We fly field work for growers with our own drones and pay for every repair ourselves.
We need a folding electric quadcopter that carries small farm payloads.

1. Quantity: 200 a year. A middle-priced machine; cheap repairs matter more to us than a low purchase price.
2. Payload: 3 kg, up to 200 mm tall, hung under the machine. Our payload frames take four M4 screws on a 196 by 80 mm pattern and need 12 V at 3 A.
3. Size class: 1,100 mm between opposite motors, as our landing pads and pilots are used to.
4. Flight: 24 minutes' hover with payload on 80% of a charge. For gusts, full thrust of at least three times the loaded weight.
5. Battery: it must take the packs we own: 44.4 V, 16 Ah, 184 by 132 by 90 mm, 4.0 kg, with a 200 A fuse inside and a plug for two 10 mm pins, 20 mm apart. One person changes a pack without tools in two minutes.
6. Take-off mass with payload: under 14 kg.
7. Transport: without payload, it folds by hand, propellers on, to fit a van shelf 1.0 m square and 0.55 m high.
8. Ground: it stands on a 20° slope. In a hard landing, half of the landing gear takes three times the loaded weight.
9. Repair: a broken arm, motor, propeller or piece of landing gear is changed in the field with hand tools and no soldering.
10. Surroundings: dry-weather flying in dust, with morning dew on the machine. Corrosion must not seize the joints we take apart.
11. Navigation: it holds position and heading by satellite and compass, and reports to the ground by radio.

## Design

**What the numbers ask for**

The battery is 4.0 kg and the payload 3 kg. The other pieces add up to 5.8 kg and the wires to about 0.25 kg, so the machine is 10.0 kg ready to fly and 13.0 kg loaded. I size everything at that, or 128 N.

Endurance comes first. 80% of 44.4 V × 16 Ah is 568 Wh, so 24 minutes allows 1.4 kW. For the same thrust, hover power falls as propeller diameter rises. With 23-inch propellers I estimate 1.47 kW at 12.3 kg; with 0.04 kW for the payload, that gives only 22.5 minutes. At the full 13.0 kg, 27-inch ones need 1.47 × 23/27 × (13.0/12.3)^1.5 + 0.04 = 1.40 kW, which gives 24.3 minutes. Neighbouring motors stand 778 mm apart, so these 686 mm propellers leave 92 mm between tips.

The motor is a bought 6218 outrunner, driving directly. Hover takes 1.0 N m against 2.2 rated and 3.4 peak. At peak it lifts 106 N at 48 A; a 6215 stops at 2.9 N m and would be overloaded. That 106 N at each motor is the load case for the frame. The other is the hard landing: 3 × 128 / 2 = 192 N on a leg.

**Arms and hub**

Each arm is a 30 × 27 mm tube in two lengths, aluminium inside the fold and carbon outside it. Aluminium is about as stiff, and the shop that bends the legs can cut and ream it. But all eight lengths would weigh some 610 g instead of 350 g in carbon, and endurance has little to spare. So only the inner four are aluminium, which costs 120 g. At full thrust the bending moment where the tube leaves the hub is 106 N × 447 mm = 47 N m. Over a section modulus of 912 mm³ that is 52 MPa, which is low for carbon. In 6061 the edge of a cross hole triples it to 156 MPa, against a yield of 240; hover gives 47 MPa there, against a fatigue strength near 95. Stiffness decides: the tube alone lets the motor rise 3.3 mm, and with sockets and hinge I estimate 5 mm.

At the middle of the root clamp the moment is 50 N m. A single hub plate would take it in bending and would need about 5 mm of thickness over a 52 mm wide lobe to stay under 250 MPa. Two plates 40 mm apart take it as push and pull: 50 N m / 41.9 mm = 1.2 kN each, in plane. So I use two 1.9 mm plates of 7075, laser-cut and anodised, with a turned and milled 6061 clamp between them for each arm. The power board and flight controller use the space between the plates.

**A fold that thrust cannot open**

An arm could fold up on a level pin. Thrust would then work straight against the latch: 106 N × 290 mm over a 29 mm lever is 1.06 kN, pulsing all through the flight. Folded down instead, the motors would hang about 0.1 m above the floor, where any blade that turned would strike it. I stand the hinge pin upright, so that the arm swings level. Thrust then bends the joint across its two cheeks, and the latch sees only side loads and the motor's torque reaction.

The fold is a fork and a tongue, both milled from 7075. The hinge is a 4 mm shoulder screw. Taken by that screw alone, 31 N m over cheeks 29.5 mm apart is 1.05 kN, or 58 MPa on a 4.5 mm cheek.

A threaded sleeve over the joint would also lock it, but it takes many turns on each arm. I prefer a thumb button. A spring drives its 8° wedge behind a second 4 mm pin until the tongue sits tight on its stop. With greased faces at a friction of 0.1, two sliding faces hold up to about 11°, so load cannot push the wedge back. A 100 N side knock at the motor still puts 1 kN on it, so the button is hardened 420 stainless.

If that lock alone let go in flight, the arm would swing and the machine would fall. So each fold has a second one that holds without the button: an M4 thumb screw in the fork's upper cheek, whose end stands 3.5 mm deep in a hole in the tongue. There, 17 mm from the hinge, the motor's 3.4 N m puts 200 N on it. Six turns by hand free the arm, and a screw left undone stands 4 mm proud.

The arm's wires pass through a window beside the hinge. Folding bends them through a quarter turn at 9.5 mm radius, which draws 15 mm. The loom winds one and a half turns along the inner tube and so holds 23 mm of slack.

**Legs, tray and battery**

The legs hang from the arms, 174 mm from the centre, clear of the pack. Straight down, their feet would stand 123 mm from the centre lines. With the centre of gravity taken as high as the arms, 392 mm, that tips at 17°. Splaying the legs 24.5° below the tray brings the ground contact out to about 193 mm, and the limit to about 26°. The landing's 192 N then acts 99 mm outside the upright part: 19.0 N m, or 56 MPa in a 19.05 × 1.5 mm 6061 tube.

The battery could sit on top, but there it would cover the hatch to the electronics. I put it on a routed 3 mm laminate tray clamped to all four legs, which also ties the legs together. Two aluminium rails under the tray carry the payload's M4 threads, 257 mm above the ground. Bent fences guide the pack in from one end to a fixed stop. A second stop with a thumb screw shuts the bay, and two straps hold the pack down.

**Power, wires and compass**

Each speed controller sits in the pod under its motor, with vents beside it and short phase leads. Only a power pair and a signal pair cross the fold. A fused board in the hub feeds one 60 A plug for each arm and the 12 V payload outlet.

The compass shares the satellite antenna's housing, on a mast about 165 mm above the arms. The battery leads, 20 mm apart and some 225 mm away, give about 2 × 10⁻⁷ × 32 × 0.02 / 0.225² = 2.5 µT in hover, against an earth field near 50 µT. Upright, the antenna tops out at 572 mm, too high for the shelf, so the mast folds too, under a hand-turned collar.

**Making and mending it**

At 200 a year I avoid costly dies. Clamps and joints are turned or milled, the arms' inner tubes are cut and reamed, legs are bent from tube, and sheet-metal pieces are laser-cut and bent. The cover is vacuum-formed ABS, whose tool is cheap, and the rubber feet need only a simple compression mould. The carbon tubes of the outer arms and the mast, propellers, motors and all electronics but the power board are bought.

All soldering is done on the bench before the power board goes in. Hub and mast follow, then the arms with their looms already drawn through, then legs, tray, cover and propellers. To change an arm, you take out the battery, take off the cover, unplug two connectors under the hatch, remove the cap that clamps the leg to the arm, slacken two pinch screws and draw one cross bolt. On the front left arm, the payload lead's cable tie is cut as well. The fitted cross bolts also set each motor upright. The aluminium seats for the arm tubes are anodised, and tubes and bolts go in with jointing compound.

**Check against the brief**

- **Volume and cost:** no process needs a costly die; price and repairs are not costed.
- **Payload:** pattern met at 196 by 80 mm. A 200 mm payload clears the ground by 57 mm. The outlet's 12 V, 3 A converter is specified, but not yet laid out on the power board.
- **Motor spacing:** met, 1,100 mm.
- **Endurance:** not shown yet. 0.568 kWh / 1.40 kW = 24.3 minutes at 13.0 kg, with the payload drawing its full 36 W. The margin is thin, 1% on an estimated power, and a loaded hover must still prove it; if it falls short, mass must come off.
- **Thrust:** met by calculation, 424 N or 3.3 times the weight of 13.0 kg, and to be measured. That draws 4 × 48 = 192 A through a 200 A fuse, so it is for bursts only.
- **Battery:** the pack fits and needs no tools; two minutes is to be tested.
- **Mass:** met, 13.0 kg with all pieces and wires added up.
- **Folded size:** met, 889 mm square and 477 mm high, with propellers turned along the sides.
- **Slope:** met against tipping, about 26°; the feet's grip on wet ground is to be tested.
- **Hard landing:** to be tested. The leg tube is safe, at 56 MPa against a yield of 240, but the tees and tray clamps hold by friction and may slip. Their grip at 0.3 N m on the screws must be worked out first.
- **Repair:** met; everything named unscrews and unplugs.
- **Dust and dew:** to be tested. Motors and pods are vented, not sealed. The power board needs a protective coating, which isn't specified yet. Whether anodising and compound keep the joints from seizing isn't shown until they are taken apart after a damp trial.
- **Navigation:** fitted. At 192 A the battery leads' field grows to 15 µT, so the flight controller must correct for the measured current; compass error at full current is to be tested.

Two more weak spots stay open. Folded arms only rest on their stops, so they need a strap in the van, which must be added to the design. The battery plug is the only isolator; the buyer has still to be asked whether a switch is wanted.

design.py (build123d, millimetres) builds the pieces and their assembly, and ends with product, the parts list, where each made piece names the folder of its shop programs. Part 1 of 3:

FILE: design.py
"""Folding X-layout utility quadcopter, 1100 mm wheelbase, on four legs. The nose points to -y."""

import math

from build123d import *


# Layout. Heights are measured from the arms' axes; on an arm, x runs outward and y anticlockwise.
WHEELBASE = 1100
ARM_Z = 392  # above the floor
ARM_ANGLES = (225, 45, 315, 135)  # rotors 1 and 2 turn anticlockwise, 3 and 4 clockwise
BLADE_ANGLES = (127, 129, 48, 50)
MOTOR_AT = WHEELBASE / 2
FOLD_AT = 260
LEG_AT = 174
M3_CLEAR, M4_CLEAR = 3.4, 4.5
CORNER = 1.7  # inside corners left by a 1/8 inch cutter
LEAD_IN = 0.5
SHEET = 1.52  # all bent and flat aluminium sheet but the 7075 plates
SHEET_BEND = 1.6  # inside radius

# Arm tubes: 30 x 27, aluminium inside the fold and roll-wrapped carbon outside it, and the slit sockets that grip them. Every seat is anodised, which keeps the carbon off bare aluminium.
TUBE_D, TUBE_WALL = 30, 1.5
TUBE_BORE = 30.1
CROSS_HOLE = 3.03  # reamed through socket and tube for a fitted M3 bolt: an arm's four set its motor upright within half a degree
WIRE, SIGNAL, PHASE, MAIN, TWIN, SIX_CORE, COAX = 4, 2.6, 3, 8.5, 4, 3, 1.4  # outside diameters of the leads
LOOM, LOOM_AT = 8.6, 7.5  # an arm's leads in their braided sleeve, and how far off the axis they pass a cross bolt
LOOM_HELIX, LOOM_TURNS = 9, 1.5  # their slack winds along the inner tube's wall
GROMMET_T, GROMMET_SQUEEZE, GROMMET_SLIT, LOOM_GRIP = 3, 0.8, 0.6, 0.4
SOCKET_D, SOCKET_BAND_D = 34, 35
LUG_OUT, LUG_LONG, LUG_HEAD, LUG_THREAD = 25, 8, 4, 6  # pinch lug: reach, length, and thickness each side of the slit
PINCH_AT = 21
SLIT, SLIT_SAW, SLIT_ROOT = 1, 40, 13.5  # width, saw diameter, deepest radius
SOCKET_SLIT, FOLD_SLIT_RUN, POD_SLIT_RUN = 1.5, 25, 15  # a socket's slit runs most of its barrel: width, and the saw's travel from the mouth

PLATE_T, PLATE_GAP, PLATE_SIDE, PLATE_CORNER = 1.9, 40, 156, 4
LOBE_W, LOBE_OUT = 52, 105
ROOT_AT, ROOT_W, ROOT_T, ROOT_BOLT_AT = (58, 99), 47, 8, 19.5
ROOT_TAP, ROOT_PINCH_TAP, ROOT_SHOULDER, ROOT_ACCESS = 8, 10, 2, 10  # depths of the threads; the tube's stop; holes in the plates for the cross bolt
ROOT_IN, ROOT_OUT, ROOT_CROSS_AT = ROOT_AT[0] - ROOT_T / 2, ROOT_AT[1] + ROOT_T / 2, sum(ROOT_AT) / 2
TUBE_START = ROOT_IN + ROOT_SHOULDER
ROOT_WAY = 28  # through the tube's stop
CLAMP_GAP = 0.8  # left between the halves of a split clamp
STANDOFF_X, STANDOFF_Y = 24, 70
HATCH = (96, 76, 12)  # opening for the flight controller and the arms' plugs: length, width, corner
VENT_HOLES, VENT_HOLE_D = [(0, 0), (0, 28), (0, -28)], 16  # under the power board
PLATE_TOP = PLATE_GAP / 2 + PLATE_T

# Cover
COVER_FLATS, COVER_CUT, COVER_H, COVER_RIM = 205, 42, 44, -7  # at the rim: across flats, corner cut; height; level
COVER_DRAFT, COVER_EDGE, COVER_WALL = 3, 4.5, 1.5
COVER_NOTCH = 31
COVER_SCREW_Z, COVER_SCREW_HOLE = 9, 6
COVER_PORT_W, COVER_PORT_TOP, COVER_PORT_CORNER = 48, 1.5, 4  # for the battery plug
COVER_EYE_D, COVER_EYE_Y, COVER_EYE_Z = 4, -23, 28  # small hole beside the front left arm
BRACKET_W, BRACKET_IN, BRACKET_LOW = 60, 63, 1.5
CLINCH_HOLE = 6.4  # for an M5 self-clinching nut

# Arm fold, about the middle of its block
BLOCK_L, BLOCK_W, BLOCK_H, BLOCK_EDGE = 16, 40, 34, 3
FORK_MOUTH, TONGUE_MOUTH, SOCKET_DEPTH = -51, 50, 39
FORK_BOLT_AT, TONGUE_BOLT_AT = -36, 32
FORK_GAP, FOLD_PLAY = 25, 0.1
HINGE_Y, HINGE_D, HINGE_RUN, KNUCKLE_R = 15, 4, 4.03, 5
FORK_FLOOR = -KNUCKLE_R - FOLD_PLAY / 2
PIN_HEAD, PIN_THREAD = (7, 1.8), 6  # hinge and striker are shoulder screws, a slip fit in the ears
LOCK_AT, LOCK_L, LOCK_DEPTH, LOCK_TURNS = (0, -2), 8, 4, 6  # second lock: an M4 thumb screw in the fork's upper ear, whose end stands in a hole in the tongue
STRIKER_X, STRIKER_Y, STRIKER_D = 3, -14, HINGE_D
STRIKER_SLOT = 5
WINDOW_W, WINDOW_H, WINDOW_CORNER, WINDOW_EDGE = 9, 19, 2.2, 2  # way for the loom, which passes an XT60 plug
WINDOW_Y = HINGE_Y - KNUCKLE_R - WINDOW_W / 2
DRUM_GROOVE = 4  # floor of the groove that rounds the knuckle's inner side
FOLD_RANGE = 90
BUTTON_X, BUTTON_D, BUTTON_FACE = 1.5, 10.9, -29
BUTTON_BORE, BUTTON_FLOOR, BUTTON_TRAVEL = 11, 0, 3.6
BUTTON_TAIL = BUTTON_FLOOR - BUTTON_TRAVEL
HOOK_WEDGE, HOOK_RAMP, HOOK_PAST, HOOK_LAND, HOOK_CLEAR, HOOK_CORNER = 8, 50, 1.2, 0.4, 0.2, 1.5
HOOK_RESERVE = 1.6  # the spring can drive the wedge so much further, to take up play and wear
KEY_D, KEY_L, KEY_HOLE, KEY_Y, KEY_Z, KEYWAY_W = 2.5, 8, 2.53, -7.2, 4.4, 2.8
SPRING_D, SPRING_WIRE, SPRING_COILS, SPRING_FREE = 6.4, 0.6, 4, 13  # 6 N on the wedge, 11 N to let go
SPRING_POCKET_D, SPRING_POCKET, SPRING_POCKET_ROOT = 7.2, 5.4, 0.5  # rounded at its floor for the quench
SPRING_FITTED = BUTTON_TRAVEL + SPRING_POCKET

# Motor pod, about the motor's axis
POD_NOSE, POD_W, POD_BACK, POD_LOW, POD_TOP, POD_EDGE, POD_CHAMFER = 34, 51, -56, -17.5, 21, 4, 0.8
POD_WALL, POD_ROOF, POD_END_WALL, POD_CORNER = 2, 3, 8, 5
POD_MOUTH, POD_DEPTH, POD_BOLT_AT, POD_WAY = -84, 34, -69, 24
CAP_SCREWS = [(x, side * y) for x, y in ((-52, 20.5), (19, 20.5)) for side in (1, -1)]
CAP_BOSS, CAP_TAP = 4, 8
POD_VENTS = [(x, z) for x in (-29, 2) for z in (-7, 2, 11)]
POD_VENT_L, POD_VENT_W = 25, 4
LEAD_SLOT_X, LEAD_SLOT_L, LEAD_SLOT_W, SHAFT_HOLE = -25, 18, 7, 14
ESC_X, ESC_L, ESC_W, ESC_SINK, ESC_H, ESC_SCREW_AT, ESC_PAD = -3, 54, 30, 5, 12, 20, 0.5

# Motor: 6218 outrunner, heights from its mounting face
MOTOR_D, MOTOR_H, MOTOR_SKIRT, MOTOR_YOKE_TOP, MOTOR_RIM, MOTOR_SEAT_D = 68.6, 39.3, 2.5, 31.5, 36.5, 30
MOTOR_PCD, MOTOR_BASE_D, MOTOR_BASE_T, MOTOR_HUB_D, MOTOR_HUB_T, MOTOR_TUBE_D = 30, 64, 3, 38, 6.5, 23
STATOR_D, STATOR_H, STATOR_Z, STATOR_SLOTS, MAGNETS = 62, 18, 10.5, 24, 28
YOKE_T, MAGNET_W, AIR_GAP, BELL_VENTS = 1.2, 5.5, 0.3, 18
BEARING_BORE, BEARING_D, BEARING_W, BEARING_RACE, BEARING_Z = 8, 19, 6, 11.5, (2, 25)  # 698

# Propeller, 27 x 10 inch. Rows: radius; leading edge across and up; trailing edge across and up; thickness; fullness
BLADE = [
    (0, 15.5, 0, -15.5, 0, 6.6, 5),
    (18, 14, 0.5, -13.5, -0.3, 6.6, 4.5),
    (36, 14.5, 3.5, -12.5, -1.5, 6.6, 3),
    (63.4, 20.5, 8.8, -19.4, -6.5, 6.8, 2.2),
    (89.2, 24.7, 11.2, -29.3, -11.2, 6.8, 2),
    (119.7, 27, 10.6, -34.6, -11.2, 6.1, 2),
    (158.5, 27.6, 7.6, -34, -9.4, 5.2, 2),
    (205.4, 25.2, 4.7, -29.3, -8, 4.2, 2),
    (252.4, 21.1, 2.1, -24.1, -7, 3.4, 2),
    (293.5, 17, 0, -19.4, -6.2, 2.7, 2),
    (320.5, 14.1, -1.2, -15.8, -5.9, 2.2, 2),
    (335.7, 11.7, -2.1, -13.5, -5.6, 1.8, 2),
    (342.8, 7, -2.9, -10, -5.3, 1.3, 2),
]
PROP_HUB_D, PROP_HUB_T, PROP_PILOT, PROP_PCD = 27, 7, 4, 18  # hub: 4 mm pilot, four M3 on an 18 mm circle
SEAT_H, SEAT_D, SEAT_WAIST, SEAT_FLANGE, PILOT_CLEAR = 8.5, 28, 24, 2.5, 4.1
WASHER_D, WASHER_T, WASHER_EDGE = 26, 2.5, 0.8

# Legs
LEG_D, LEG_WALL, LEG_BORE = 19.05, 1.5, 19.2  # 3/4 inch tube
LEG_TOP, LEG_KNEE, LEG_SPLAY, LEG_BEND = -21, -152, 24.5, 80
TEE_W, TEE_EAR, TEE_LEDGE, TEE_D, TEE_MOUTH, TEE_BOLT_Z, TEE_SLIT = 10, -7, -19, 23, -56, -47, 20
TEE_RING = 34.5
FOOT_D, FOOT_L, FOOT_SOLE, FOOT_EDGE, FOOT_BORE = 23.5, 24, 5, 4, 18.3
SPLAY = math.radians(LEG_SPLAY)
LEG_REACH = (ARM_Z + LEG_KNEE - FOOT_EDGE - (FOOT_D / 2 - FOOT_EDGE) * math.sin(SPLAY)) / math.cos(SPLAY) + FOOT_EDGE - FOOT_SOLE  # knee to tube end

TRAY_L, TRAY_W, TRAY_T, TRAY_Z, TRAY_CORNER, TRAY_SCREW_AT = 228, 214, 3, -126, 5, 98
TRAY_SLOTS = [(x, y) for x in (-41, 0, 41) for y in range(-30, 31, 15)]  # lightening slots, clear of the corners that the legs load
TRAY_SLOT_L, TRAY_SLOT_W = 22, 7
RAIL_W, RAIL_T, RAIL_L, PAYLOAD_Y = 12.7, 6.35, 208, 40  # the payload has four M4 holes of its own
COLLAR_D, COLLAR_T, COLLAR_ARM_W, COLLAR_FILLET = 25, 8, 13, 3.3
COLLAR_SCREW_AT, COLLAR_SLIT, COLLAR_SLIT_AT = -17, 2, -23
COLLAR_REACH = LEG_AT - TRAY_SCREW_AT * math.sqrt(2)
BATTERY_L, BATTERY_H, BATTERY_X, BATTERY_EDGE = 184, 90, -7, 4
BATTERY_W, BATTERY_PAD = 132, 3
STRAP_W, STRAP_T, STRAP_SLOT_W = 20, 1.2, 4
FENCE_L, FENCE_H, FENCE_FOOT, FENCE_Y = 158, 28, 16, 70
FLARE_L, FLARE_ANGLE, FLARE_LOW, FLARE_NECK = 11, 30, 6, 2.5  # each end of a fence leads the pack in
FENCE_WINDOW, FENCE_WINDOW_Z, FENCE_PITCH = (23, 15, 1.5), 15.5, 41
FENCE_SCREWS, FENCE_SCREW_AT = (-74, 0, 74), 10.5
STRAP_X = [BATTERY_X + k * FENCE_PITCH for k in (-1.5, 0.5)]
STOP_W, STOP_H, STOP_FOOT, STOP_Y, THUMB_Y = 90, 16, 24, -32, -62  # the stop that comes off for loading
STOP_PAD_H, STOP_PAD_T, STOP_STUD_Y, STOP_STUD = 12, 2, 0, (4, 8)
BACKSTOP_FOOT, BACKSTOP_SCREWS, BACKSTOP_SCREW_AT = 13, (-36, 0, 36), 8  # the fixed stop at the other end
BATTERY_START, BATTERY_END = BATTERY_X - BATTERY_L / 2, BATTERY_X + BATTERY_L / 2
BACKSTOP_X, STOP_X = BATTERY_START - STOP_PAD_T, BATTERY_END + STOP_PAD_T

# Electronics in the hub
BOARD_FLATS, BOARD_DIAGONAL, BOARD_T, BOARD_SPACER, BOARD_STUD = 110, 100, 2, 6, 6
BOARD_HOLES, BOARD_HOLE_D = [(x, y) for x in (-20, 20) for y in (-15, 15)], 3.2
BOARD_Z = -PLATE_GAP / 2 + BOARD_SPACER
BOARD_TOP = BOARD_Z + BOARD_T
XT60_W, XT60_T, XT60_PINS, XT60_PIN_HOLE, XT60_WALL, XT60_NOSE, XT60_BASE, XT60_BACK = 16, 8.2, 7.2, 4.5, 1, 8, 8, 10
ARM_SOCKET_AT = (36, 9.5)  # an XT60 for each arm stands on the board, beside the flight controller
MAIN_PAD_X, MAIN_PAD_Y, MAIN_PAD_HOLE = 10, 46, 5.6  # plated holes for 6 AWG
PAYLOAD_PAD, PAYLOAD_PAD_HOLE, AVIONICS_PLUG = (46, -18), 1.6, (0, -49)
PAYLOAD_PADS = [(PAYLOAD_PAD[0] + step, PAYLOAD_PAD[1] + step) for step in (-1.8, 1.8)]
DECK_W, DECK_L, DECK_T, DECK_POST = 49, 64, 2, 12
DECK_Z = BOARD_TOP + DECK_POST
PILOT_W, PILOT_L, PILOT_H = 44, 68, 17  # flight controller
PORT, PORT_AT, PORT_ROW = (4, 9, 3), (14, 24), 5  # its sockets, in two rows on top
DAMPER, DAMPER_T, DAMPER_AT = 14, 3, (10, 24)
PILOT_Z = DECK_Z + DECK_T + DAMPER_T
RADIO_X, RADIO_W, RADIO_L, RADIO_H, LAMP_X = 62, 26, 42, 10, 69
INLET_Y, INLET_Z, INLET_TOP, INLET_SCREW_AT = 82, -8.5, 0, 25  # panel socket of the QS10 class
INLET_BODY, INLET_PINS = (40, 16), 20
OUTLET_AT = (250, 12, -34)  # payload plug, on the front left arm
OUTLET_TIE_AT = 199

# Aerials, below the plates and the battery, in sight of the ground
DIPOLE_D, DIPOLE_L, DIPOLE_AT = 6, 27, (181, 19, -163)  # the receiver's hangs beside the front left leg
DIPOLE_TIE_Z = -100
WHIP_AT, WHIP_L, WHIP_D, WHIP_TIP_D, WHIP_STUD, WHIP_HOLE = (-40, 98), 100, 11, 6, (6, 9), 6.4  # the telemetry's, under the tray's rear edge

# Antenna mast, heights from the top of its plate
MAST_X, MAST_PLATE_L, MAST_PLATE_W, MAST_PLATE_OUT, MAST_SPACER = -123, 89, 40, -144, 10
MAST_SPACERS = [(-71, 14), (-71, -14), (-60, 0)]
MAST_Z = -PLATE_GAP / 2 + MAST_SPACER + PLATE_T
MAST_FLANGE_D, MAST_FLANGE_T, MAST_PCD, MAST_D, MAST_STEP, MAST_BOSS_D, MAST_BOSS_TOP = 28, 3, 21, 14, 8, 10, 16
MAST_SLOT, MAST_PIN_D, MAST_PIN_RUN, MAST_THREAD, MAST_PITCH = 4, 2.5, 2.53, 8, 1.25
PIN_PRESS = 0.02  # the pin's hole in the base is reamed this much under it
MAST_PIVOT = MAST_STEP + MAST_THREAD / 2
KNUCKLE_TOP, KNUCKLE_SHOULDER, KNUCKLE_THREAD_FROM, ROD_SOCKET = 35, 18.2, 16.5, 12
NUT_TOP, NUT_SKIRT, NUT_BORE, NUT_NOSE, NUT_TOP_D, NUT_TURNS = 30, 11, 10.1, 7, 10, 10
FLUTES, FLUTE_D, FLUTE_DEPTH, FLUTE_FROM = 8, 5.556, 0.5, 13  # the collar's grip, left by a 7/32 inch cutter
ROD_D, ROD_BORE, ROD_TOP = 4, 4.1, 170
DISH_D, DISH_T, DISH_BOSS_D, DISH_BOSS_L, DISH_BORE = 22, 2, 8, 7, 6
ANTENNA_STEPS = [(18, 0), (20, 5), (25, 5.5), (25, 9), (22.5, 10), (22, 13), (19, 14.5), (4, 15), (3, 14.3)]  # radius, height
ANTENNA_Z = ROD_TOP + DISH_BOSS_L + DISH_T - DISH_BORE
TIE_Z, TIE_T = 105, 0.9

UP = (Align.CENTER, Align.CENTER, Align.MIN)
DOWN = (Align.CENTER, Align.CENTER, Align.MAX)
X, Y, Z = Vector(1, 0, 0), Vector(0, 1, 0), Vector(0, 0, 1)


def aim(at, way):
    """A place whose z axis points along way."""
    return Plane(origin=at, z_dir=way).location


def ring_of(diameter, count=4, start=45):
    return [(diameter / 2 * math.cos(a), diameter / 2 * math.sin(a)) for a in (math.radians(start + 360 * k / count) for k in range(count))]


def mirrored(x, y):
    return [(sx * x, sy * y) for sx in (1, -1) for sy in (1, -1)]


def drill(at, way, d, depth, point=False):
    """A hole in the piece that is being built; a blind one ends in the drill's point."""
    with Locations(aim(at, way)):
        Cylinder(d / 2, depth, align=UP, mode=Mode.SUBTRACT)
        if point:
            with Locations((0, 0, depth)):
                Cone(d / 2, 0, 0.18 * d, align=UP, mode=Mode.SUBTRACT)


def lathe_form(points):
    """A sketch of (radius, z) corners, to revolve about z."""
    with BuildSketch(Plane.XZ) as form:
        with BuildLine():
            Polyline(*points, close=True)
        make_face()
    return form.sketch


def angle_section(foot, high, lean=0):
    """Bent sheet in the yz plane: the heel at the origin, a foot along +y and a leg up z that leans away from it."""
    with BuildSketch(Plane.YZ) as section:
        with BuildLine():
            tilt = math.radians(lean)
            heel = (SHEET * math.tan(math.pi / 4 - tilt / 2), SHEET)
            top = (-high * math.tan(tilt), high)
            Polyline((0, 0), (foot, 0), (foot, SHEET), heel, (top[0] + SHEET * math.cos(tilt), high + SHEET * math.sin(tilt)), top, close=True)
        make_face()
        fillet(section.vertices().sort_by_distance((0, 0, 0))[0], SHEET_BEND + SHEET)
        fillet(section.vertices().sort_by_distance((*heel, 0))[0], SHEET_BEND)
    return section.sketch


# ---------------------------------------------------------------- hub

ROOT_BOLTS = [(s, side * ROOT_BOLT_AT) for s in ROOT_AT for side in (1, -1)]
ROOT_BOLT_HOLES = [tuple(Vector(bolt).rotate(Axis.Z, angle))[:2] for angle in sorted(ARM_ANGLES) for bolt in ROOT_BOLTS]
ROOT_PINCHES, ROOT_SOLID = ROOT_BOLTS[::2], ROOT_BOLTS[1::2]  # on the slit's side, and opposite
STANDOFFS = mirrored(STANDOFF_X, STANDOFF_Y)


def hub_outline():
    with BuildSketch() as plan:
        Rectangle(PLATE_SIDE, PLATE_SIDE)
        with PolarLocations(LOBE_OUT, 4, 45):
            Rectangle(LOBE_W, LOBE_W, align=(Align.MIN, Align.CENTER), mode=Mode.SUBTRACT)
            Rectangle(LOBE_W, LOBE_W, align=(Align.MAX, Align.CENTER))
        fillet(plan.vertices(), PLATE_CORNER)
        with Locations(*ROOT_BOLT_HOLES, *STANDOFFS):
            Circle(M3_CLEAR / 2, mode=Mode.SUBTRACT)
        with PolarLocations(ROOT_CROSS_AT, 4, 45):
            Circle(ROOT_ACCESS / 2, mode=Mode.SUBTRACT)
    return plan.sketch


def make_bottom_plate():
    with BuildPart() as plate:
        extrude(hub_outline(), amount=PLATE_T)
        with Locations(*BOARD_HOLES, *MAST_SPACERS):
            Hole(M3_CLEAR / 2)
        with Locations(*VENT_HOLES):
            Hole(VENT_HOLE_D / 2)
    return plate.part


def make_top_plate():
    with BuildPart() as plate:
        extrude(hub_outline(), amount=PLATE_T)
        with BuildSketch():
            RectangleRounded(*HATCH)
        extrude(amount=PLATE_T, mode=Mode.SUBTRACT)
    return plate.part


def root_flange():
    with BuildSketch(Plane.YZ) as flange:
        RectangleRounded(ROOT_W, PLATE_GAP, LEAD_IN)
    return flange.sketch


def make_root_clamp():
    """Two flanges on one slit barrel, which hand the arm's 50 N m to the plates as push and pull.
    The tube stops on a shoulder and is clocked by a cross bolt; two screws from above draw the slit shut."""
    with BuildPart() as clamp:
        with Locations(Plane.YZ.offset(ROOT_IN)):
            Cylinder(SOCKET_D / 2, ROOT_OUT - ROOT_IN, align=UP)
        for at in ROOT_AT:
            extrude(Pos(at, 0, 0) * root_flange(), amount=ROOT_T / 2, both=True)
        drill((ROOT_IN, 0, 0), X, ROOT_WAY, ROOT_SHOULDER)
        drill((TUBE_START, 0, 0), X, TUBE_BORE, ROOT_OUT - TUBE_START)
        with Locations(aim((ROOT_OUT, 0, 0), -X)):
            Cone(TUBE_BORE / 2 + LEAD_IN, TUBE_BORE / 2, LEAD_IN, align=UP, mode=Mode.SUBTRACT)
        Box(2 * ROOT_OUT, ROOT_W, SLIT, align=(Align.MIN, Align.MIN, Align.CENTER), mode=Mode.SUBTRACT)
        drill((ROOT_CROSS_AT, 0, -SOCKET_D), Z, CROSS_HOLE, 2 * SOCKET_D)
        for x, y in ROOT_SOLID:
            for way in (Z, -Z):
                drill(Vector(x, y) - way * PLATE_GAP / 2, way, 3, ROOT_TAP)
                drill(Vector(x, y) - way * PLATE_GAP / 2, way, 2.5, ROOT_TAP + 2, point=True)
        for x, y in ROOT_PINCHES:
            drill((x, y, 0), Z, M3_CLEAR, PLATE_GAP / 2)
            drill((x, y, 0), -Z, 2.5, PLATE_GAP / 2)
            drill((x, y, 0), -Z, 3, ROOT_PINCH_TAP)
            drill((x, y, -PLATE_GAP / 2), Z, 3, ROOT_TAP)
    return clamp.part


def cover_body(inset, below=0):
    """The cover's outside, or a surface that lies inset within it and runs on below the rim."""
    slope = math.tan(math.radians(COVER_DRAFT))
    shrink = inset / math.cos(math.radians(COVER_DRAFT)) - below * slope
    with BuildPart() as body:
        with BuildSketch(Plane.XY.offset(COVER_RIM - below)) as rim:
            Rectangle(COVER_FLATS - 2 * shrink, COVER_FLATS - 2 * shrink)
            chamfer(rim.vertices(), COVER_CUT - shrink * (2 - math.sqrt(2)))
        extrude(amount=COVER_H - inset + below, taper=COVER_DRAFT)
        fillet(body.edges() - body.edges().group_by(Axis.Z)[0], COVER_EDGE - inset)
    return body.part


def cover_wall(z):
    """How far the outside of the cover's front wall stands from the centre at that height."""
    return COVER_FLATS / 2 - (z - COVER_RIM) * math.tan(math.radians(COVER_DRAFT))


COVER_NORMAL = Vector(0, math.cos(math.radians(COVER_DRAFT)), math.sin(math.radians(COVER_DRAFT)))  # of the rear wall
COVER_SCREW = Vector(0, cover_wall(COVER_SCREW_Z), COVER_SCREW_Z)
COVER_CORNER_AT = (COVER_FLATS - COVER_CUT) / math.sqrt(2)
COVER_EYE = Vector(COVER_CORNER_AT, COVER_EYE_Y, COVER_EYE_Z).rotate(Axis.Z, ARM_ANGLES[2])
COVER_EYE_WAY = -X.rotate(Axis.Z, ARM_ANGLES[2])


def make_cover():
    with BuildPart() as cover:
        add(cover_body(0))
        add(cover_body(COVER_WALL, 1), mode=Mode.SUBTRACT)
        for angle in ARM_ANGLES:
            with BuildSketch(Plane.YZ.rotated((0, 0, angle)).offset(COVER_CORNER_AT + 1)):
                with Locations((0, -TUBE_D / 2)):
                    SlotCenterToCenter(TUBE_D, COVER_NOTCH, rotation=90)
            extrude(amount=-COVER_EDGE - 1, mode=Mode.SUBTRACT)
        with BuildSketch(Plane.XZ.offset(-COVER_FLATS / 2 - 1)):
            with Locations((0, COVER_PORT_TOP)):
                RectangleRounded(COVER_PORT_W, COVER_PORT_W, COVER_PORT_CORNER, align=(Align.CENTER, Align.MAX))
        extrude(amount=COVER_EDGE + 1, mode=Mode.SUBTRACT)
        for turn in (0, 180):
            drill((COVER_SCREW + COVER_NORMAL).rotate(Axis.Z, turn), -COVER_NORMAL.rotate(Axis.Z, turn), COVER_SCREW_HOLE, COVER_EDGE)
        drill(COVER_EYE, COVER_EYE_WAY, COVER_EYE_D, COVER_EDGE + 1)
    return cover.part


# The cover bracket's heel lies on the cover's inner wall, level with the bracket's upper face
BRACKET_HEEL = Vector(0, cover_wall(PLATE_TOP + SHEET) - COVER_WALL / COVER_NORMAL.Y, PLATE_TOP + SHEET)
BRACKET_NUT = COVER_SCREW - COVER_NORMAL * COVER_WALL
BRACKET_SCREW_AT = BRACKET_HEEL.Y - STANDOFF_Y
BRACKET_NUT_AT = (BRACKET_NUT - BRACKET_HEEL).length


def make_cover_bracket():
    with BuildPart() as bracket:
        extrude(angle_section(BRACKET_HEEL.Y - BRACKET_IN, BRACKET_HEEL.Z - BRACKET_LOW, COVER_DRAFT), amount=BRACKET_W / 2, both=True)
        for side in (1, -1):
            drill((side * STANDOFF_X, BRACKET_SCREW_AT, 0), Z, M3_CLEAR, SHEET)
        drill(BRACKET_HEEL - BRACKET_NUT - COVER_NORMAL, COVER_NORMAL, CLINCH_HOLE, 2 * SHEET)
    return bracket.part


INLET_HEEL = Vector(0, INLET_Y + SHEET, -PLATE_TOP - SHEET)
INLET_FOOT, INLET_HIGH = INLET_HEEL.Y - BRACKET_IN, INLET_TOP - INLET_HEEL.Z
INLET_CUT_OUT = (INLET_BODY[0] + 0.5, 2 * INLET_BODY[1], 1)
INLET_CUT_LOW = INLET_Z - INLET_BODY[1] / 2 - 0.25 - INLET_HEEL.Z


def make_socket_bracket():
    """Open at the top: the socket, soldered to the board's leads on the bench, drops in with the board."""
    with BuildPart() as bracket:
        extrude(angle_section(INLET_FOOT, INLET_HIGH), amount=BRACKET_W / 2, both=True)
        with BuildSketch(Plane.XZ):
            with Locations((0, INLET_CUT_LOW)):
                RectangleRounded(*INLET_CUT_OUT, align=(Align.CENTER, Align.MIN))
            with Locations((0, INLET_Z - INLET_HEEL.Z)), GridLocations(2 * INLET_SCREW_AT, 0, 2, 1):
                Circle(M3_CLEAR / 2)
        extrude(amount=-SHEET, mode=Mode.SUBTRACT)
        for side in (1, -1):
            drill((side * STANDOFF_X, INLET_HEEL.Y - STANDOFF_Y, 0), Z, M3_CLEAR, SHEET)
    return bracket.part


def in_quadrant(angle, x, y):
    """The mirror image of a point that lies toward the arm at that angle."""
    out = X.rotate(Axis.Z, angle)
    return math.copysign(x, out.X), math.copysign(y, out.Y)


def arm_pins(angle):
    """Plus and minus of an arm's socket."""
    return [in_quadrant(angle, ARM_SOCKET_AT[0], ARM_SOCKET_AT[1] + side * XT60_PINS / 2) for side in (-1, 1)]


def board_outline():
    with BuildSketch() as plan:
        Rectangle(BOARD_FLATS, BOARD_FLATS)
        Rectangle(BOARD_DIAGONAL, BOARD_DIAGONAL, rotation=45, mode=Mode.INTERSECT)
    return plan.sketch


def make_power_board():
    with BuildPart() as board:
        extrude(board_outline(), amount=BOARD_T)
        with Locations(*BOARD_HOLES):
            Hole(BOARD_HOLE_D / 2)
        with Locations((MAIN_PAD_X, MAIN_PAD_Y), (-MAIN_PAD_X, MAIN_PAD_Y)):
            Hole(MAIN_PAD_HOLE / 2)
        with Locations(*[pin for angle in ARM_ANGLES for pin in arm_pins(angle)]):
            Hole(XT60_PIN_HOLE / 2)
        with Locations(*PAYLOAD_PADS):
            Hole(PAYLOAD_PAD_HOLE / 2)
    return board.part


def make_controller_deck():
    with BuildPart() as deck:
        with BuildSketch():
            RectangleRounded(DECK_W, DECK_L, PLATE_CORNER)
            Circle(VENT_HOLE_D / 2, mode=Mode.SUBTRACT)
        extrude(amount=DECK_T)
        with Locations(*BOARD_HOLES):
            Hole(M3_CLEAR / 2)
    return deck.part


def make_damping_pad():
    with BuildPart() as pad:
        with BuildSketch():
            RectangleRounded(DAMPER, DAMPER, 1)
        extrude(amount=DAMPER_T)
    return pad.part


# ---------------------------------------------------------------- arms

# A socket's plane: at its mouth, z into the bore, x toward the pinch lug. The sign is the side of the screw's head.
FORK_SOCKET = (Plane((FORK_MOUTH, 0, 0), x_dir=Y, z_dir=X), 1)
TONGUE_SOCKET = (Plane((TONGUE_MOUTH, 0, 0), x_dir=Y, z_dir=-X), -1)
POD_SOCKET = (Plane((POD_MOUTH, 0, 0), x_dir=-Z, z_dir=X), 1)


def socket_end(plane, head):
    with BuildSketch(plane) as end:
        Circle(SOCKET_BAND_D / 2)
        with Locations((LUG_OUT, head * (LUG_HEAD - LUG_THREAD) / 2)):
            Rectangle(LUG_OUT / 2, LUG_HEAD + LUG_THREAD, align=(Align.MAX, Align.CENTER))
        fillet([v for v in end.vertices() if v.X > 0], CORNER)
    return end.sketch


def tube_socket(plane, head, length):
    """A round socket with a band and a pinch lug at its mouth, not yet bored."""
    with BuildPart() as socket:
        extrude(socket_end(plane, head), amount=LUG_LONG)
        with Locations(plane):
            Cylinder(SOCKET_D / 2, length, align=UP)
    return socket.part


def pinch_screw_seat(plane, head):
    return plane.from_local_coords((PINCH_AT, head * LUG_HEAD, LUG_LONG / 2)), plane.y_dir * head


def socket_hollow(plane, head, depth, slit_run):
    """What is cut from a socket: the bore with its lead-in, the slit, and the pinch screw's holes."""
    seat, out = pinch_screw_seat(plane, head)
    with BuildPart() as hollow:
        with Locations(plane):
            Cylinder(TUBE_BORE / 2, depth, align=UP)
            Cone(TUBE_BORE / 2 + LEAD_IN, TUBE_BORE / 2, LEAD_IN, align=UP)
        with BuildSketch(plane * Location(Plane.XZ)), Locations((SLIT_ROOT + SLIT_SAW / 2, 0)):
            SlotCenterToCenter(2 * slit_run, SLIT_SAW, rotation=90)
        extrude(amount=SOCKET_SLIT / 2, both=True)
        with Locations(aim(seat, -out)):
            Cylinder(M3_CLEAR / 2, LUG_HEAD, align=UP)
            Cylinder(3 / 2, LUG_HEAD + LUG_THREAD, align=UP)
    return hollow.part


def arm_tube(start, end, holes):
    """Tube cut to length, with its cross holes reamed in a jig."""
    with BuildPart() as tube:
        with BuildSketch(Plane.YZ.offset(start)):
            Circle(TUBE_D / 2)
            Circle(TUBE_D / 2 - TUBE_WALL, mode=Mode.SUBTRACT)
        extrude(amount=end - start)
        for at, way in holes:
            drill(X * at - way * TUBE_D, way, CROSS_HOLE, 2 * TUBE_D)
    return tube.part


def make_inner_tube():
    return arm_tube(TUBE_START, FOLD_AT + FORK_MOUTH + SOCKET_DEPTH, [(ROOT_CROSS_AT, Z), (FOLD_AT + FORK_BOLT_AT, Z)])


def make_wire_grommet():
    """Stops the inner tube's mouth, grips the loom and keeps it off the tube's edge. It is slit, and goes on from the side."""
    with BuildPart() as grommet:
        Cylinder((TUBE_D + GROMMET_SQUEEZE) / 2 - TUBE_WALL, GROMMET_T, align=UP)
        with Locations((0, LOOM_AT)):
            Hole((LOOM - LOOM_GRIP) / 2)
            Box(GROMMET_SLIT, TUBE_D, GROMMET_T, align=(Align.CENTER, Align.MIN, Align.MIN), mode=Mode.SUBTRACT)
    return grommet.part


def wire_window():
    with BuildSketch(Plane.YZ) as window, Locations((WINDOW_Y, 0)):
        RectangleRounded(WINDOW_W, WINDOW_H, WINDOW_CORNER)
    return window.sketch


def window_hollow(start, end):
    """What is cut for the loom between two faces: the window, with both its edges rounded."""
    with BuildPart() as frame:
        with Locations((start, WINDOW_Y, 0)):
            Box(end - start, WINDOW_W + 3 * WINDOW_EDGE, WINDOW_H + 3 * WINDOW_EDGE, align=(Align.MIN, Align.CENTER, Align.CENTER))
        blank = frame.part
        extrude(wire_window(), amount=BLOCK_L, both=True, mode=Mode.SUBTRACT)
        fillet([edge for face in frame.faces().filter_by(Axis.X) for edge in face.inner_wires()[0].edges()], WINDOW_EDGE)
    return blank - frame.part


def fork_end():
    with BuildSketch(Plane.YZ) as end:
        RectangleRounded(BLOCK_W, BLOCK_H, 1)
    return end.sketch


def make_fold_fork():
    with BuildPart() as fork:
        with BuildSketch() as plan:
            Rectangle(BLOCK_L, BLOCK_W)
            fillet(plan.vertices().group_by(Axis.X)[-1], BLOCK_EDGE)
        extrude(amount=BLOCK_H / 2, both=True)
        extrude(fork_end(), amount=BLOCK_L, both=True, mode=Mode.INTERSECT)
        with Locations((FORK_FLOOR, 0, 0)):
            Box(BLOCK_L, BLOCK_W, FORK_GAP, align=(Align.MIN, Align.CENTER, Align.CENTER), mode=Mode.SUBTRACT)
        add(tube_socket(*FORK_SOCKET, -FORK_MOUTH - BLOCK_L / 2))
        add(socket_hollow(*FORK_SOCKET, SOCKET_DEPTH, FOLD_SLIT_RUN), mode=Mode.SUBTRACT)
        add(window_hollow(FORK_MOUTH + SOCKET_DEPTH, FORK_FLOOR), mode=Mode.SUBTRACT)
        drill((*LOCK_AT, 0), Z, 4, BLOCK_H)
        for x, y, d in ((0, HINGE_Y, HINGE_RUN), (STRIKER_X, STRIKER_Y, HINGE_RUN), (FORK_BOLT_AT, 0, CROSS_HOLE)):
            drill((x, y, -BLOCK_H), Z, d, 2 * BLOCK_H)
    return fork.part


DRUM_LIP = HINGE_Y - 2 * KNUCKLE_R - DRUM_GROOVE  # where the groove's other flank ends


def make_fold_tongue():
    """Its knuckle is a drum, round which the loom bends when the arm is folded."""
    with BuildPart() as tongue:
        with BuildSketch() as plan:
            with Locations((-KNUCKLE_R, 0)):
                Rectangle(KNUCKLE_R + BLOCK_L / 2, BLOCK_W, align=(Align.MIN, Align.CENTER))
            with Locations((0, DRUM_LIP)):
                Rectangle(BLOCK_L, BLOCK_W, align=(Align.MAX, Align.MIN), mode=Mode.SUBTRACT)
            with Locations((0, HINGE_Y), (0, DRUM_LIP)):
                Circle(KNUCKLE_R)
            with Locations((STRIKER_X + STRIKER_SLOT / 2, STRIKER_Y)):
                Rectangle(BLOCK_L, STRIKER_SLOT, align=(Align.MAX, Align.CENTER), mode=Mode.SUBTRACT)
        extrude(amount=(FORK_GAP - FOLD_PLAY) / 2, both=True)
        add(tube_socket(*TONGUE_SOCKET, TONGUE_MOUTH - BLOCK_L / 2))
        add(socket_hollow(*TONGUE_SOCKET, SOCKET_DEPTH, FOLD_SLIT_RUN), mode=Mode.SUBTRACT)
        add(window_hollow(-KNUCKLE_R, TONGUE_MOUTH - SOCKET_DEPTH), mode=Mode.SUBTRACT)
        drill((BUTTON_X, BUTTON_FLOOR, 0), -Y, BUTTON_BORE, BLOCK_W)
        with Locations(aim((BUTTON_X, -BLOCK_W / 2, 0), Y)):  # leads the button's head into the bore
            Cone(BUTTON_BORE / 2 + LEAD_IN, BUTTON_BORE / 2, LEAD_IN, align=UP, mode=Mode.SUBTRACT)
        drill((BUTTON_X, KEY_Y, 0), Z, KEY_HOLE, BLOCK_H)
        drill((*LOCK_AT, (FORK_GAP - FOLD_PLAY) / 2), -Z, M4_CLEAR, LOCK_DEPTH)
        for x, y, d in ((0, HINGE_Y, HINGE_RUN), (TONGUE_BOLT_AT, 0, CROSS_HOLE)):
            drill((x, y, -BLOCK_H), Z, d, 2 * BLOCK_H)
    return tongue.part


def hook_notch():
    """The way of the striker through the button, about the button's axis: a ramp, the hook's tip, and the wedge that bears on the striker.
    The ramp is long enough to meet the striker while the button stands right out, against its key pin."""
    at, r, wedge = STRIKER_X - BUTTON_X, STRIKER_D / 2, math.radians(HOOK_WEDGE)
    gate, tip, root = STRIKER_Y - r - BUTTON_TRAVEL - 2 * HOOK_CLEAR, STRIKER_Y - HOOK_PAST, STRIKER_Y + r + HOOK_RESERVE + HOOK_CLEAR / 2
    tip_x, root_x = [at - r / math.cos(wedge) + (y - STRIKER_Y) * math.tan(wedge) for y in (tip, root)]
    rise = (BUTTON_D + tip_x - HOOK_LAND) * math.tan(math.radians(HOOK_RAMP))
    with BuildSketch() as notch:
        with BuildLine():
            Polyline((-BUTTON_D, gate), (at + r + HOOK_CLEAR, gate), (at + r + HOOK_CLEAR, root), (root_x, root), (tip_x, tip),
                     (tip_x - HOOK_LAND, tip), (-BUTTON_D, tip + rise), close=True)
        make_face()
        fillet([v for v in notch.vertices() if v.X > tip_x + 0.1], HOOK_CORNER)
    return notch.sketch


def keyway():
    with BuildSketch() as way, Locations((0, KEY_Y + KEY_D / 2 + HOOK_RESERVE)):
        SlotOverall(KEYWAY_W + HOOK_RESERVE + BUTTON_TRAVEL, KEYWAY_W, rotation=90, align=(Align.MAX, Align.CENTER))
    return way.sketch


KEYWAY_FLOOR = KEY_Z - 0.2
BUTTON_FORM = [(0, BUTTON_FACE), (BUTTON_D / 2 - LEAD_IN, BUTTON_FACE), (BUTTON_D / 2, BUTTON_FACE + LEAD_IN), (BUTTON_D / 2, BUTTON_TAIL - 0.3), (BUTTON_D / 2 - 0.3, BUTTON_TAIL), (0, BUTTON_TAIL)]


def make_latch_button():
    """The spring drives its wedge behind the striker until the arm is tight on its stop; the wedge is too flat for a load to push it back.
    Hardened: 100 N sideways at the motor puts 1 kN on it. Ramp, wedge and bore are greased with PTFE grease, friction 0.1 to 0.15."""
    with BuildPart() as button:
        with BuildSketch():
            with BuildLine():
                Polyline(*BUTTON_FORM, close=True)
            make_face()
        revolve(axis=Axis.Y)
        extrude(hook_notch(), amount=BUTTON_D, both=True, mode=Mode.SUBTRACT)
        extrude(Pos(0, 0, KEYWAY_FLOOR) * keyway(), amount=BUTTON_D, mode=Mode.SUBTRACT)
        drill((0, BUTTON_TAIL, 0), -Y, SPRING_POCKET_D, SPRING_POCKET)
        fillet(button.edges(Select.LAST).filter_by(GeomType.CIRCLE).sort_by(Axis.Y)[0], SPRING_POCKET_ROOT)
    return button.part


def make_latch_spring():
    return sleeve(SPRING_D, SPRING_D - 2 * SPRING_WIRE, SPRING_FITTED)


def pod_outline(inset=0, back=POD_BACK, corner=POD_EDGE):
    with BuildSketch() as plan:
        Circle(POD_NOSE - inset)
        Rectangle(-back, POD_W, align=(Align.MAX, Align.CENTER))
        Rectangle(4 * POD_W, POD_W - 2 * inset, mode=Mode.INTERSECT)
        fillet(plan.vertices().group_by(Axis.X)[0], corner)
    return plan.sketch


def pod_cavity():
    with BuildSketch() as plan:
        add(pod_outline(POD_WALL, POD_BACK + POD_END_WALL, POD_CORNER))
        with Locations(*[(x, y) for x, y in CAP_SCREWS if x > 0]):
            Circle(CAP_BOSS + 1, mode=Mode.SUBTRACT)
        fillet([v for v in plan.vertices() if 0 < v.X < POD_NOSE - POD_WALL - 0.1], POD_CORNER)
    return plan.sketch


def make_motor_pod():
    with BuildPart() as pod:
        extrude(Pos(0, 0, POD_LOW) * pod_outline(back=POD_MOUTH), amount=POD_TOP - POD_LOW)
        chamfer(pod.edges().group_by(Axis.Z)[-1], POD_CHAMFER)
        extrude(Pos(0, 0, POD_LOW) * pod_outline(), amount=POD_TOP - POD_LOW, mode=Mode.INTERSECT)
        add(tube_socket(*POD_SOCKET, POD_BACK - POD_MOUTH))
        extrude(Pos(0, 0, POD_LOW) * pod_cavity(), amount=POD_TOP - POD_ROOF - POD_LOW, mode=Mode.SUBTRACT)
        add(socket_hollow(*POD_SOCKET, POD_DEPTH, POD_SLIT_RUN), mode=Mode.SUBTRACT)
        drill((POD_MOUTH, 0, 0), X, POD_WAY, POD_DEPTH + POD_END_WALL)
        drill((POD_BOLT_AT, -SOCKET_D, 0), Y, CROSS_HOLE, 2 * SOCKET_D)
        with BuildSketch(Plane.XY.offset(POD_TOP)):
            Circle(SHAFT_HOLE / 2)
            with Locations(*ring_of(MOTOR_PCD)):
                Circle(M4_CLEAR / 2)
            with Locations((LEAD_SLOT_X, 0)):
                SlotOverall(LEAD_SLOT_L, LEAD_SLOT_W, rotation=90)
        extrude(amount=-POD_ROOF, mode=Mode.SUBTRACT)
        with BuildSketch(Plane.XZ), Locations(*POD_VENTS):
            SlotOverall(POD_VENT_L, POD_VENT_W)
        extrude(amount=POD_W, both=True, mode=Mode.SUBTRACT)
        for x, y in CAP_SCREWS:
            drill((x, y, POD_LOW), Z, 3, CAP_TAP)
            drill((x, y, POD_LOW), Z, 2.5, CAP_TAP + 2, point=True)
    return pod.part


ESC_SCREWS = [(ESC_X + side * ESC_SCREW_AT, 0) for side in (1, -1)]


def make_pod_cap():
    with BuildPart() as cap:
        extrude(pod_outline(), amount=SHEET)
        with Locations(*CAP_SCREWS, *ESC_SCREWS):
            Hole(M3_CLEAR / 2)
    return cap.part


SEAT_FORM = [(SEAT_D / 2, 0), (SEAT_D / 2, SEAT_FLANGE - LEAD_IN), (SEAT_D / 2 - LEAD_IN, SEAT_FLANGE), (SEAT_WAIST / 2, SEAT_FLANGE),
             (SEAT_WAIST / 2, SEAT_H - LEAD_IN), (SEAT_WAIST / 2 - LEAD_IN, SEAT_H)]
WASHER_FORM = [(WASHER_D / 2, 0), (WASHER_D / 2, WASHER_T - WASHER_EDGE), (WASHER_D / 2 - WASHER_EDGE, WASHER_T)]


def hub_disc(form):
    with BuildPart() as disc:
        revolve(lathe_form([(PILOT_CLEAR / 2, 0), *form, (PILOT_CLEAR / 2, form[-1][1])]), Axis.Z)
        with Locations(*ring_of(PROP_PCD)):
            Hole(M3_CLEAR / 2)
    return disc.part


def make_propeller_seat():
    return hub_disc(SEAT_FORM)


def make_propeller_washer():
    return hub_disc(WASHER_FORM)


# ---------------------------------------------------------------- legs and tray

TEE_FORM = [(TEE_D / 2 - LEAD_IN, TEE_MOUTH), (TEE_D / 2, TEE_MOUTH + LEAD_IN), (TEE_D / 2, LEG_TOP), (LUG_OUT, TEE_EAR), (LUG_OUT, -CLAMP_GAP / 2)]
TEE_HOLLOW = [(LEG_BORE / 2 + LEAD_IN, TEE_MOUTH), (LEG_BORE / 2, TEE_MOUTH + LEAD_IN), (LEG_BORE / 2, LEG_TOP)]


def make_leg_tee():
    """A saddle under the arm, over a slit socket for the leg."""
    with BuildPart() as tee:
        revolve(lathe_form([*TEE_FORM, (0, -CLAMP_GAP / 2), (0, LEG_TOP), *TEE_HOLLOW[::-1]]), Axis.Z)
        with Locations((LUG_OUT + TEE_W / 2, 0, TEE_LEDGE), (-LUG_OUT - TEE_W / 2, 0, TEE_LEDGE)):
            Box(2 * LUG_OUT, 2 * LUG_OUT, LUG_OUT, align=UP, mode=Mode.SUBTRACT)
        drill((-TEE_W, 0, 0), X, TUBE_BORE, 2 * TEE_W)
        with Locations((0, 0, TEE_MOUTH)):
            Box(2 * TEE_D, SLIT, TEE_SLIT, align=UP, mode=Mode.SUBTRACT)
        drill((0, -TEE_D, TEE_BOLT_Z), Y, M3_CLEAR, 2 * TEE_D)
        for side in (1, -1):
            drill((0, side * PINCH_AT, 0), -Z, 3, -TEE_LEDGE)
    return tee.part


def make_tee_cap():
    with BuildPart() as cap:
        with BuildSketch(Plane.YZ) as face:
            Circle(TEE_RING / 2)
            Rectangle(2 * LUG_OUT, 2 * LUG_HEAD)
            with Locations((0, CLAMP_GAP / 2)):
                Rectangle(4 * LUG_OUT, TEE_RING, align=(Align.CENTER, Align.MAX), mode=Mode.SUBTRACT)
            fillet(face.vertices().filter_by_position(Axis.Y, LUG_HEAD - 0.1, LUG_HEAD + 0.1).filter_by_position(Axis.X, -PINCH_AT, PINCH_AT), CORNER)
            Circle(TUBE_BORE / 2, mode=Mode.SUBTRACT)
        extrude(amount=TEE_W / 2, both=True)
        for side in (1, -1):
            drill((0, side * PINCH_AT, 0), Z, M3_CLEAR, LUG_HEAD)
    return cap.part


LEG_WAY = Vector(math.sin(SPLAY), 0, -math.cos(SPLAY))
LEG_END = Vector(0, 0, LEG_KNEE) + LEG_WAY * LEG_REACH


def make_leg():
    with BuildPart() as leg:
        with BuildLine() as path:
            FilletPolyline((0, 0, LEG_TOP), (0, 0, LEG_KNEE), LEG_END, radius=LEG_BEND)
        with BuildSketch(Plane.XY.offset(LEG_TOP)):
            Circle(LEG_D / 2)
            Circle(LEG_D / 2 - LEG_WALL, mode=Mode.SUBTRACT)
        sweep(path=path.line)
        drill((0, -LEG_D, TEE_BOLT_Z), Y, M3_CLEAR, 2 * LEG_D)
    return leg.part


def make_foot():
    """A rubber cap, stretched over the leg's end, which stands on z = 0."""
    with BuildPart() as foot:
        with Locations((0, 0, -FOOT_SOLE)):
            Cylinder(FOOT_D / 2, FOOT_L, align=UP)
        fillet(foot.edges().sort_by(Axis.Z)[0], FOOT_EDGE)
        Cylinder(FOOT_BORE / 2, FOOT_L, align=UP, mode=Mode.SUBTRACT)
    return foot.part


def collar_slit():
    """The slit that frees one jaw of the tray clamp."""
    with BuildSketch() as slit:
        with Locations((COLLAR_SLIT_AT / 2, 0)):
            SlotCenterToCenter(-COLLAR_SLIT_AT, COLLAR_SLIT)
        with Locations((COLLAR_SLIT_AT, COLLAR_ARM_W / 2)):
            SlotCenterToCenter(COLLAR_ARM_W, COLLAR_SLIT, rotation=90)
    return slit.sketch


def collar_outline():
    with BuildSketch() as plan:
        Circle(COLLAR_D / 2)
        with Locations((-COLLAR_REACH / 2, 0)):
            SlotCenterToCenter(COLLAR_REACH, COLLAR_ARM_W)
        fillet(plan.vertices().filter_by_position(Axis.X, -COLLAR_D, 0), COLLAR_FILLET)
    return plan.sketch


def make_tray_clamp():
    with BuildPart() as clamp:
        extrude(collar_outline(), amount=COLLAR_T)
        extrude(collar_slit(), amount=COLLAR_T, mode=Mode.SUBTRACT)
        Hole(LEG_BORE / 2)
        drill((-COLLAR_REACH, 0, 0), Z, 4, COLLAR_T)
        drill((COLLAR_SCREW_AT, 0, COLLAR_T / 2), Y, M3_CLEAR, COLLAR_ARM_W)
        drill((COLLAR_SCREW_AT, 0, COLLAR_T / 2), -Y, 3, COLLAR_ARM_W)
    return clamp.part


RAIL_THREADS = (THUMB_Y, -PAYLOAD_Y, PAYLOAD_Y)


def make_tray_rail():
    with BuildPart() as rail:
        Box(RAIL_W, RAIL_L, RAIL_T, align=UP)
        for y in (TRAY_SCREW_AT, -TRAY_SCREW_AT, STOP_STUD_Y):
            drill((0, y, 0), Z, M4_CLEAR, RAIL_T)
        for y in RAIL_THREADS:
            drill((0, y, 0), Z, 4, RAIL_T)
    return rail.part


FENCE_BOLTS = [(BATTERY_X + x, side * (FENCE_Y + FENCE_SCREW_AT)) for side in (1, -1) for x in FENCE_SCREWS]
BACKSTOP_BOLTS = [(BACKSTOP_X - BACKSTOP_SCREW_AT, y) for y in BACKSTOP_SCREWS]
STRAP_SLOTS = [(x, side * (FENCE_Y - STRAP_SLOT_W / 2)) for x in STRAP_X for side in (1, -1)]
TRAY_M4_HOLES = [*mirrored(TRAY_SCREW_AT, TRAY_SCREW_AT), (TRAY_SCREW_AT, THUMB_Y), (TRAY_SCREW_AT, STOP_STUD_Y)]


def make_tray():
    with BuildPart() as tray:
        with BuildSketch():
            RectangleRounded(TRAY_L, TRAY_W, TRAY_CORNER)
            with Locations(*TRAY_SLOTS):
                SlotOverall(TRAY_SLOT_L, TRAY_SLOT_W, mode=Mode.SUBTRACT)
            with Locations(*STRAP_SLOTS):
                SlotCenterToCenter(STRAP_W, STRAP_SLOT_W, mode=Mode.SUBTRACT)
        extrude(amount=TRAY_T)
        with Locations(*TRAY_M4_HOLES):
            Hole(M4_CLEAR / 2)
        with Locations(*FENCE_BOLTS, *BACKSTOP_BOLTS):
            Hole(M3_CLEAR / 2)
        with Locations(WHIP_AT):
            Hole(WHIP_HOLE / 2)
    return tray.part

def make_battery_fence():
    with BuildPart() as fence:
        extrude(angle_section(FENCE_FOOT, FENCE_H), amount=FENCE_L / 2, both=True)
        with BuildSketch(Plane.XY.offset(FLARE_LOW)):
            with BuildLine():
                neck = Line((FENCE_L / 2, SHEET / 2), (FENCE_L / 2 + FLARE_NECK, SHEET / 2))
                bend = JernArc(neck @ 1, X, SHEET_BEND + SHEET / 2, FLARE_ANGLE)
                PolarLine(bend @ 1, FLARE_L, FLARE_ANGLE)
            trace(line_width=SHEET)
            mirror(about=Plane.YZ)
        extrude(amount=FENCE_H - FLARE_LOW)
        with BuildSketch(Plane.XZ), Locations((0, FENCE_WINDOW_Z)), GridLocations(FENCE_PITCH, 0, 4, 1):
            RectangleRounded(*FENCE_WINDOW)
        extrude(amount=-SHEET, mode=Mode.SUBTRACT)
        for x in FENCE_SCREWS:
            drill((x, FENCE_SCREW_AT, 0), Z, M3_CLEAR, SHEET)
    return fence.part


STOP_HOLES = [(STOP_Y - y, TRAY_SCREW_AT - STOP_X, d) for y, d in ((THUMB_Y, M4_CLEAR), (STOP_STUD_Y, STOP_STUD[0]))]
BACKSTOP_HOLES = [(x, BACKSTOP_SCREW_AT, M3_CLEAR) for x in BACKSTOP_SCREWS]


def stop_angle(foot, holes):
    with BuildPart() as stop:
        extrude(angle_section(foot, STOP_H), amount=STOP_W / 2, both=True)
        for x, y, d in holes:
            drill((x, y, 0), Z, d, SHEET)
    return stop.part


def make_battery_stop():
    """Shuts the bay behind the pack. A thumb screw holds it down, and a stud in the rail keeps it from turning."""
    return stop_angle(STOP_FOOT, STOP_HOLES)


def make_battery_backstop():
    return stop_angle(BACKSTOP_FOOT, BACKSTOP_HOLES)


def make_stop_pad():
    """Keeps a stop's edges off the pack's soft wrap."""
    with BuildPart() as pad:
        with BuildSketch():
            RectangleRounded(STOP_W, STOP_PAD_H, 1)
        extrude(amount=STOP_PAD_T)
    return pad.part


def make_battery_pad():
    with BuildPart() as pad:
        with BuildSketch():
            RectangleRounded(BATTERY_L - 2 * BATTERY_EDGE, BATTERY_W - 2 * BATTERY_EDGE, TRAY_CORNER)
        extrude(amount=BATTERY_PAD)
    return pad.part


# ---------------------------------------------------------------- mast

MAST_PLATE_HOLES = MAST_SPACERS + [(MAST_X + x, y) for x, y in ring_of(MAST_PCD)]


def make_mast_plate():
    with BuildPart() as plate:
        with BuildSketch(), Locations((MAST_PLATE_OUT + MAST_PLATE_L / 2, 0)):
            RectangleRounded(MAST_PLATE_L, MAST_PLATE_W, PLATE_CORNER)
        extrude(amount=PLATE_T)
        with Locations(*MAST_PLATE_HOLES):
            Hole(M3_CLEAR / 2)
    return plate.part


MAST_BOSS = MAST_BOSS_D / 2
MAST_BASE_FORM = [(MAST_FLANGE_D / 2, 0), (MAST_FLANGE_D / 2, MAST_FLANGE_T), (MAST_D / 2, MAST_FLANGE_T), (MAST_D / 2, MAST_STEP),
                  (MAST_BOSS, MAST_STEP), (MAST_BOSS, MAST_BOSS_TOP - LEAD_IN), (MAST_BOSS - LEAD_IN, MAST_BOSS_TOP)]


def make_mast_base():
    with BuildPart() as base:
        revolve(lathe_form([(0, 0), *MAST_BASE_FORM, (0, MAST_BOSS_TOP)]), Axis.Z)
        with Locations((0, 0, MAST_STEP)):
            Box(MAST_D, MAST_SLOT, MAST_D, align=UP, mode=Mode.SUBTRACT)
        with Locations(*ring_of(MAST_PCD)):
            Hole(M3_CLEAR / 2)
        drill((0, -MAST_D, MAST_PIVOT), Y, MAST_PIN_D - PIN_PRESS, 2 * MAST_D)
    return base.part


KNUCKLE_FORM = [(MAST_THREAD / 2, MAST_STEP), (MAST_THREAD / 2, KNUCKLE_TOP - 0.9), (MAST_THREAD / 2 - 0.9, KNUCKLE_TOP)]


def make_mast_knuckle():
    """Threaded M8 for the collar. Its blade has a square heel, which stops the mast upright, and a round one, on which it folds."""
    with BuildPart() as knuckle:
        revolve(lathe_form([(0, MAST_STEP), *KNUCKLE_FORM, (0, KNUCKLE_TOP)]), Axis.Z)
        for side in (1, -1):
            with Locations((0, side * (MAST_SLOT - FOLD_PLAY + MAST_D) / 2, KNUCKLE_SHOULDER)):
                Box(MAST_D, MAST_D, MAST_D, align=DOWN, mode=Mode.SUBTRACT)
        with BuildSketch(Plane.XZ), Locations((0, MAST_PIVOT)):
            Rectangle(MAST_D, MAST_D, align=(Align.MAX, Align.MAX))
            Circle(MAST_THREAD / 2, mode=Mode.SUBTRACT)
        extrude(amount=MAST_D, both=True, mode=Mode.SUBTRACT)
        drill((0, -MAST_D, MAST_PIVOT), Y, MAST_PIN_RUN, 2 * MAST_D)
        drill((0, 0, KNUCKLE_TOP), -Z, ROD_BORE, ROD_SOCKET)
    return knuckle.part


NUT_TAPER = (MAST_D - NUT_TOP_D) / 2
NUT_NOSE_R = (NUT_NOSE**2 + NUT_TAPER**2) / (2 * NUT_TAPER)
FLUTE_PCD = MAST_D + FLUTE_D - 2 * FLUTE_DEPTH


def make_mast_collar():
    with BuildPart() as collar:
        with BuildSketch(Plane.XZ):
            with BuildLine():
                side = Polyline((NUT_TOP_D / 2, NUT_TOP), (MAST_THREAD / 2, NUT_TOP), (MAST_THREAD / 2, MAST_STEP), (MAST_D / 2, MAST_STEP), (MAST_D / 2, NUT_TOP - NUT_NOSE))
                TangentArc(side @ 1, side @ 0, tangent=side % 1)
            make_face()
        revolve(axis=Axis.Z)
        drill((0, 0, MAST_STEP), Z, NUT_BORE, NUT_SKIRT)
        for x, y in ring_of(FLUTE_PCD, FLUTES, 180 / FLUTES):
            drill((x, y, FLUTE_FROM), Z, FLUTE_D, NUT_TOP)
    return collar.part


DISH_FORM = [(DISH_D / 2, 0), (DISH_D / 2, -DISH_T), (DISH_BOSS_D / 2 + 2, -DISH_T), (DISH_BOSS_D / 2, -DISH_T - 2),
             (DISH_BOSS_D / 2, -DISH_T - DISH_BOSS_L + 1), (DISH_BOSS_D / 2 - 1, -DISH_T - DISH_BOSS_L)]


def make_antenna_seat():
    with BuildPart() as seat:
        revolve(lathe_form([(0, 0), *DISH_FORM, (0, DISH_FORM[-1][1])]), Axis.Z)
        drill((0, 0, DISH_FORM[-1][1]), Z, ROD_BORE, DISH_BORE)
    return seat.part


# ---------------------------------------------------------------- bought units

def sleeve(outside, bore, length):
    with BuildPart() as part:
        Cylinder(outside / 2, length, align=UP)
        Hole(bore / 2)
    return part.part


def case(length, width, height, edge=2):
    with BuildPart() as part:
        Box(length, width, height, align=UP)
        fillet(part.edges().filter_by(Axis.Z), edge)
        chamfer(part.edges().group_by(Axis.Z)[-1], edge / 3)
    return part.part


def make_outer_tube():
    return arm_tube(FOLD_AT + TONGUE_MOUTH - SOCKET_DEPTH, MOTOR_AT + POD_MOUTH + POD_DEPTH, [(FOLD_AT + TONGUE_BOLT_AT, Z), (MOTOR_AT + POD_BOLT_AT, Y)])


def blade_section(row, side):
    """One section of the propeller: a flat-topped oval at the hub that thins to a cambered aerofoil."""
    radius, lead_y, lead_z, trail_y, trail_z, thick, full = row
    lead, trail = Vector(side * radius, side * lead_y, lead_z), Vector(side * radius, side * trail_y, trail_z)
    across = (lead - trail) * (side / 2)
    normal, foil = X.cross(across).normalized(), max(0, 3 - full)
    points = []
    for k in range(25):
        cos, sin = round(math.cos(k * math.pi / 12), 9), round(math.sin(k * math.pi / 12), 9)
        height = math.copysign(abs(sin) ** (2 / full), sin) * (1 + 0.45 * foil * side * cos) + 0.5 * foil * sin**2
        points.append((lead + trail) / 2 + across * math.copysign(abs(cos) ** (2 / full), cos) + normal * height * thick / 2)
    return Wire([Edge.make_spline(skin, parameters=list(range(13))) for skin in (points[:13], points[12:])])
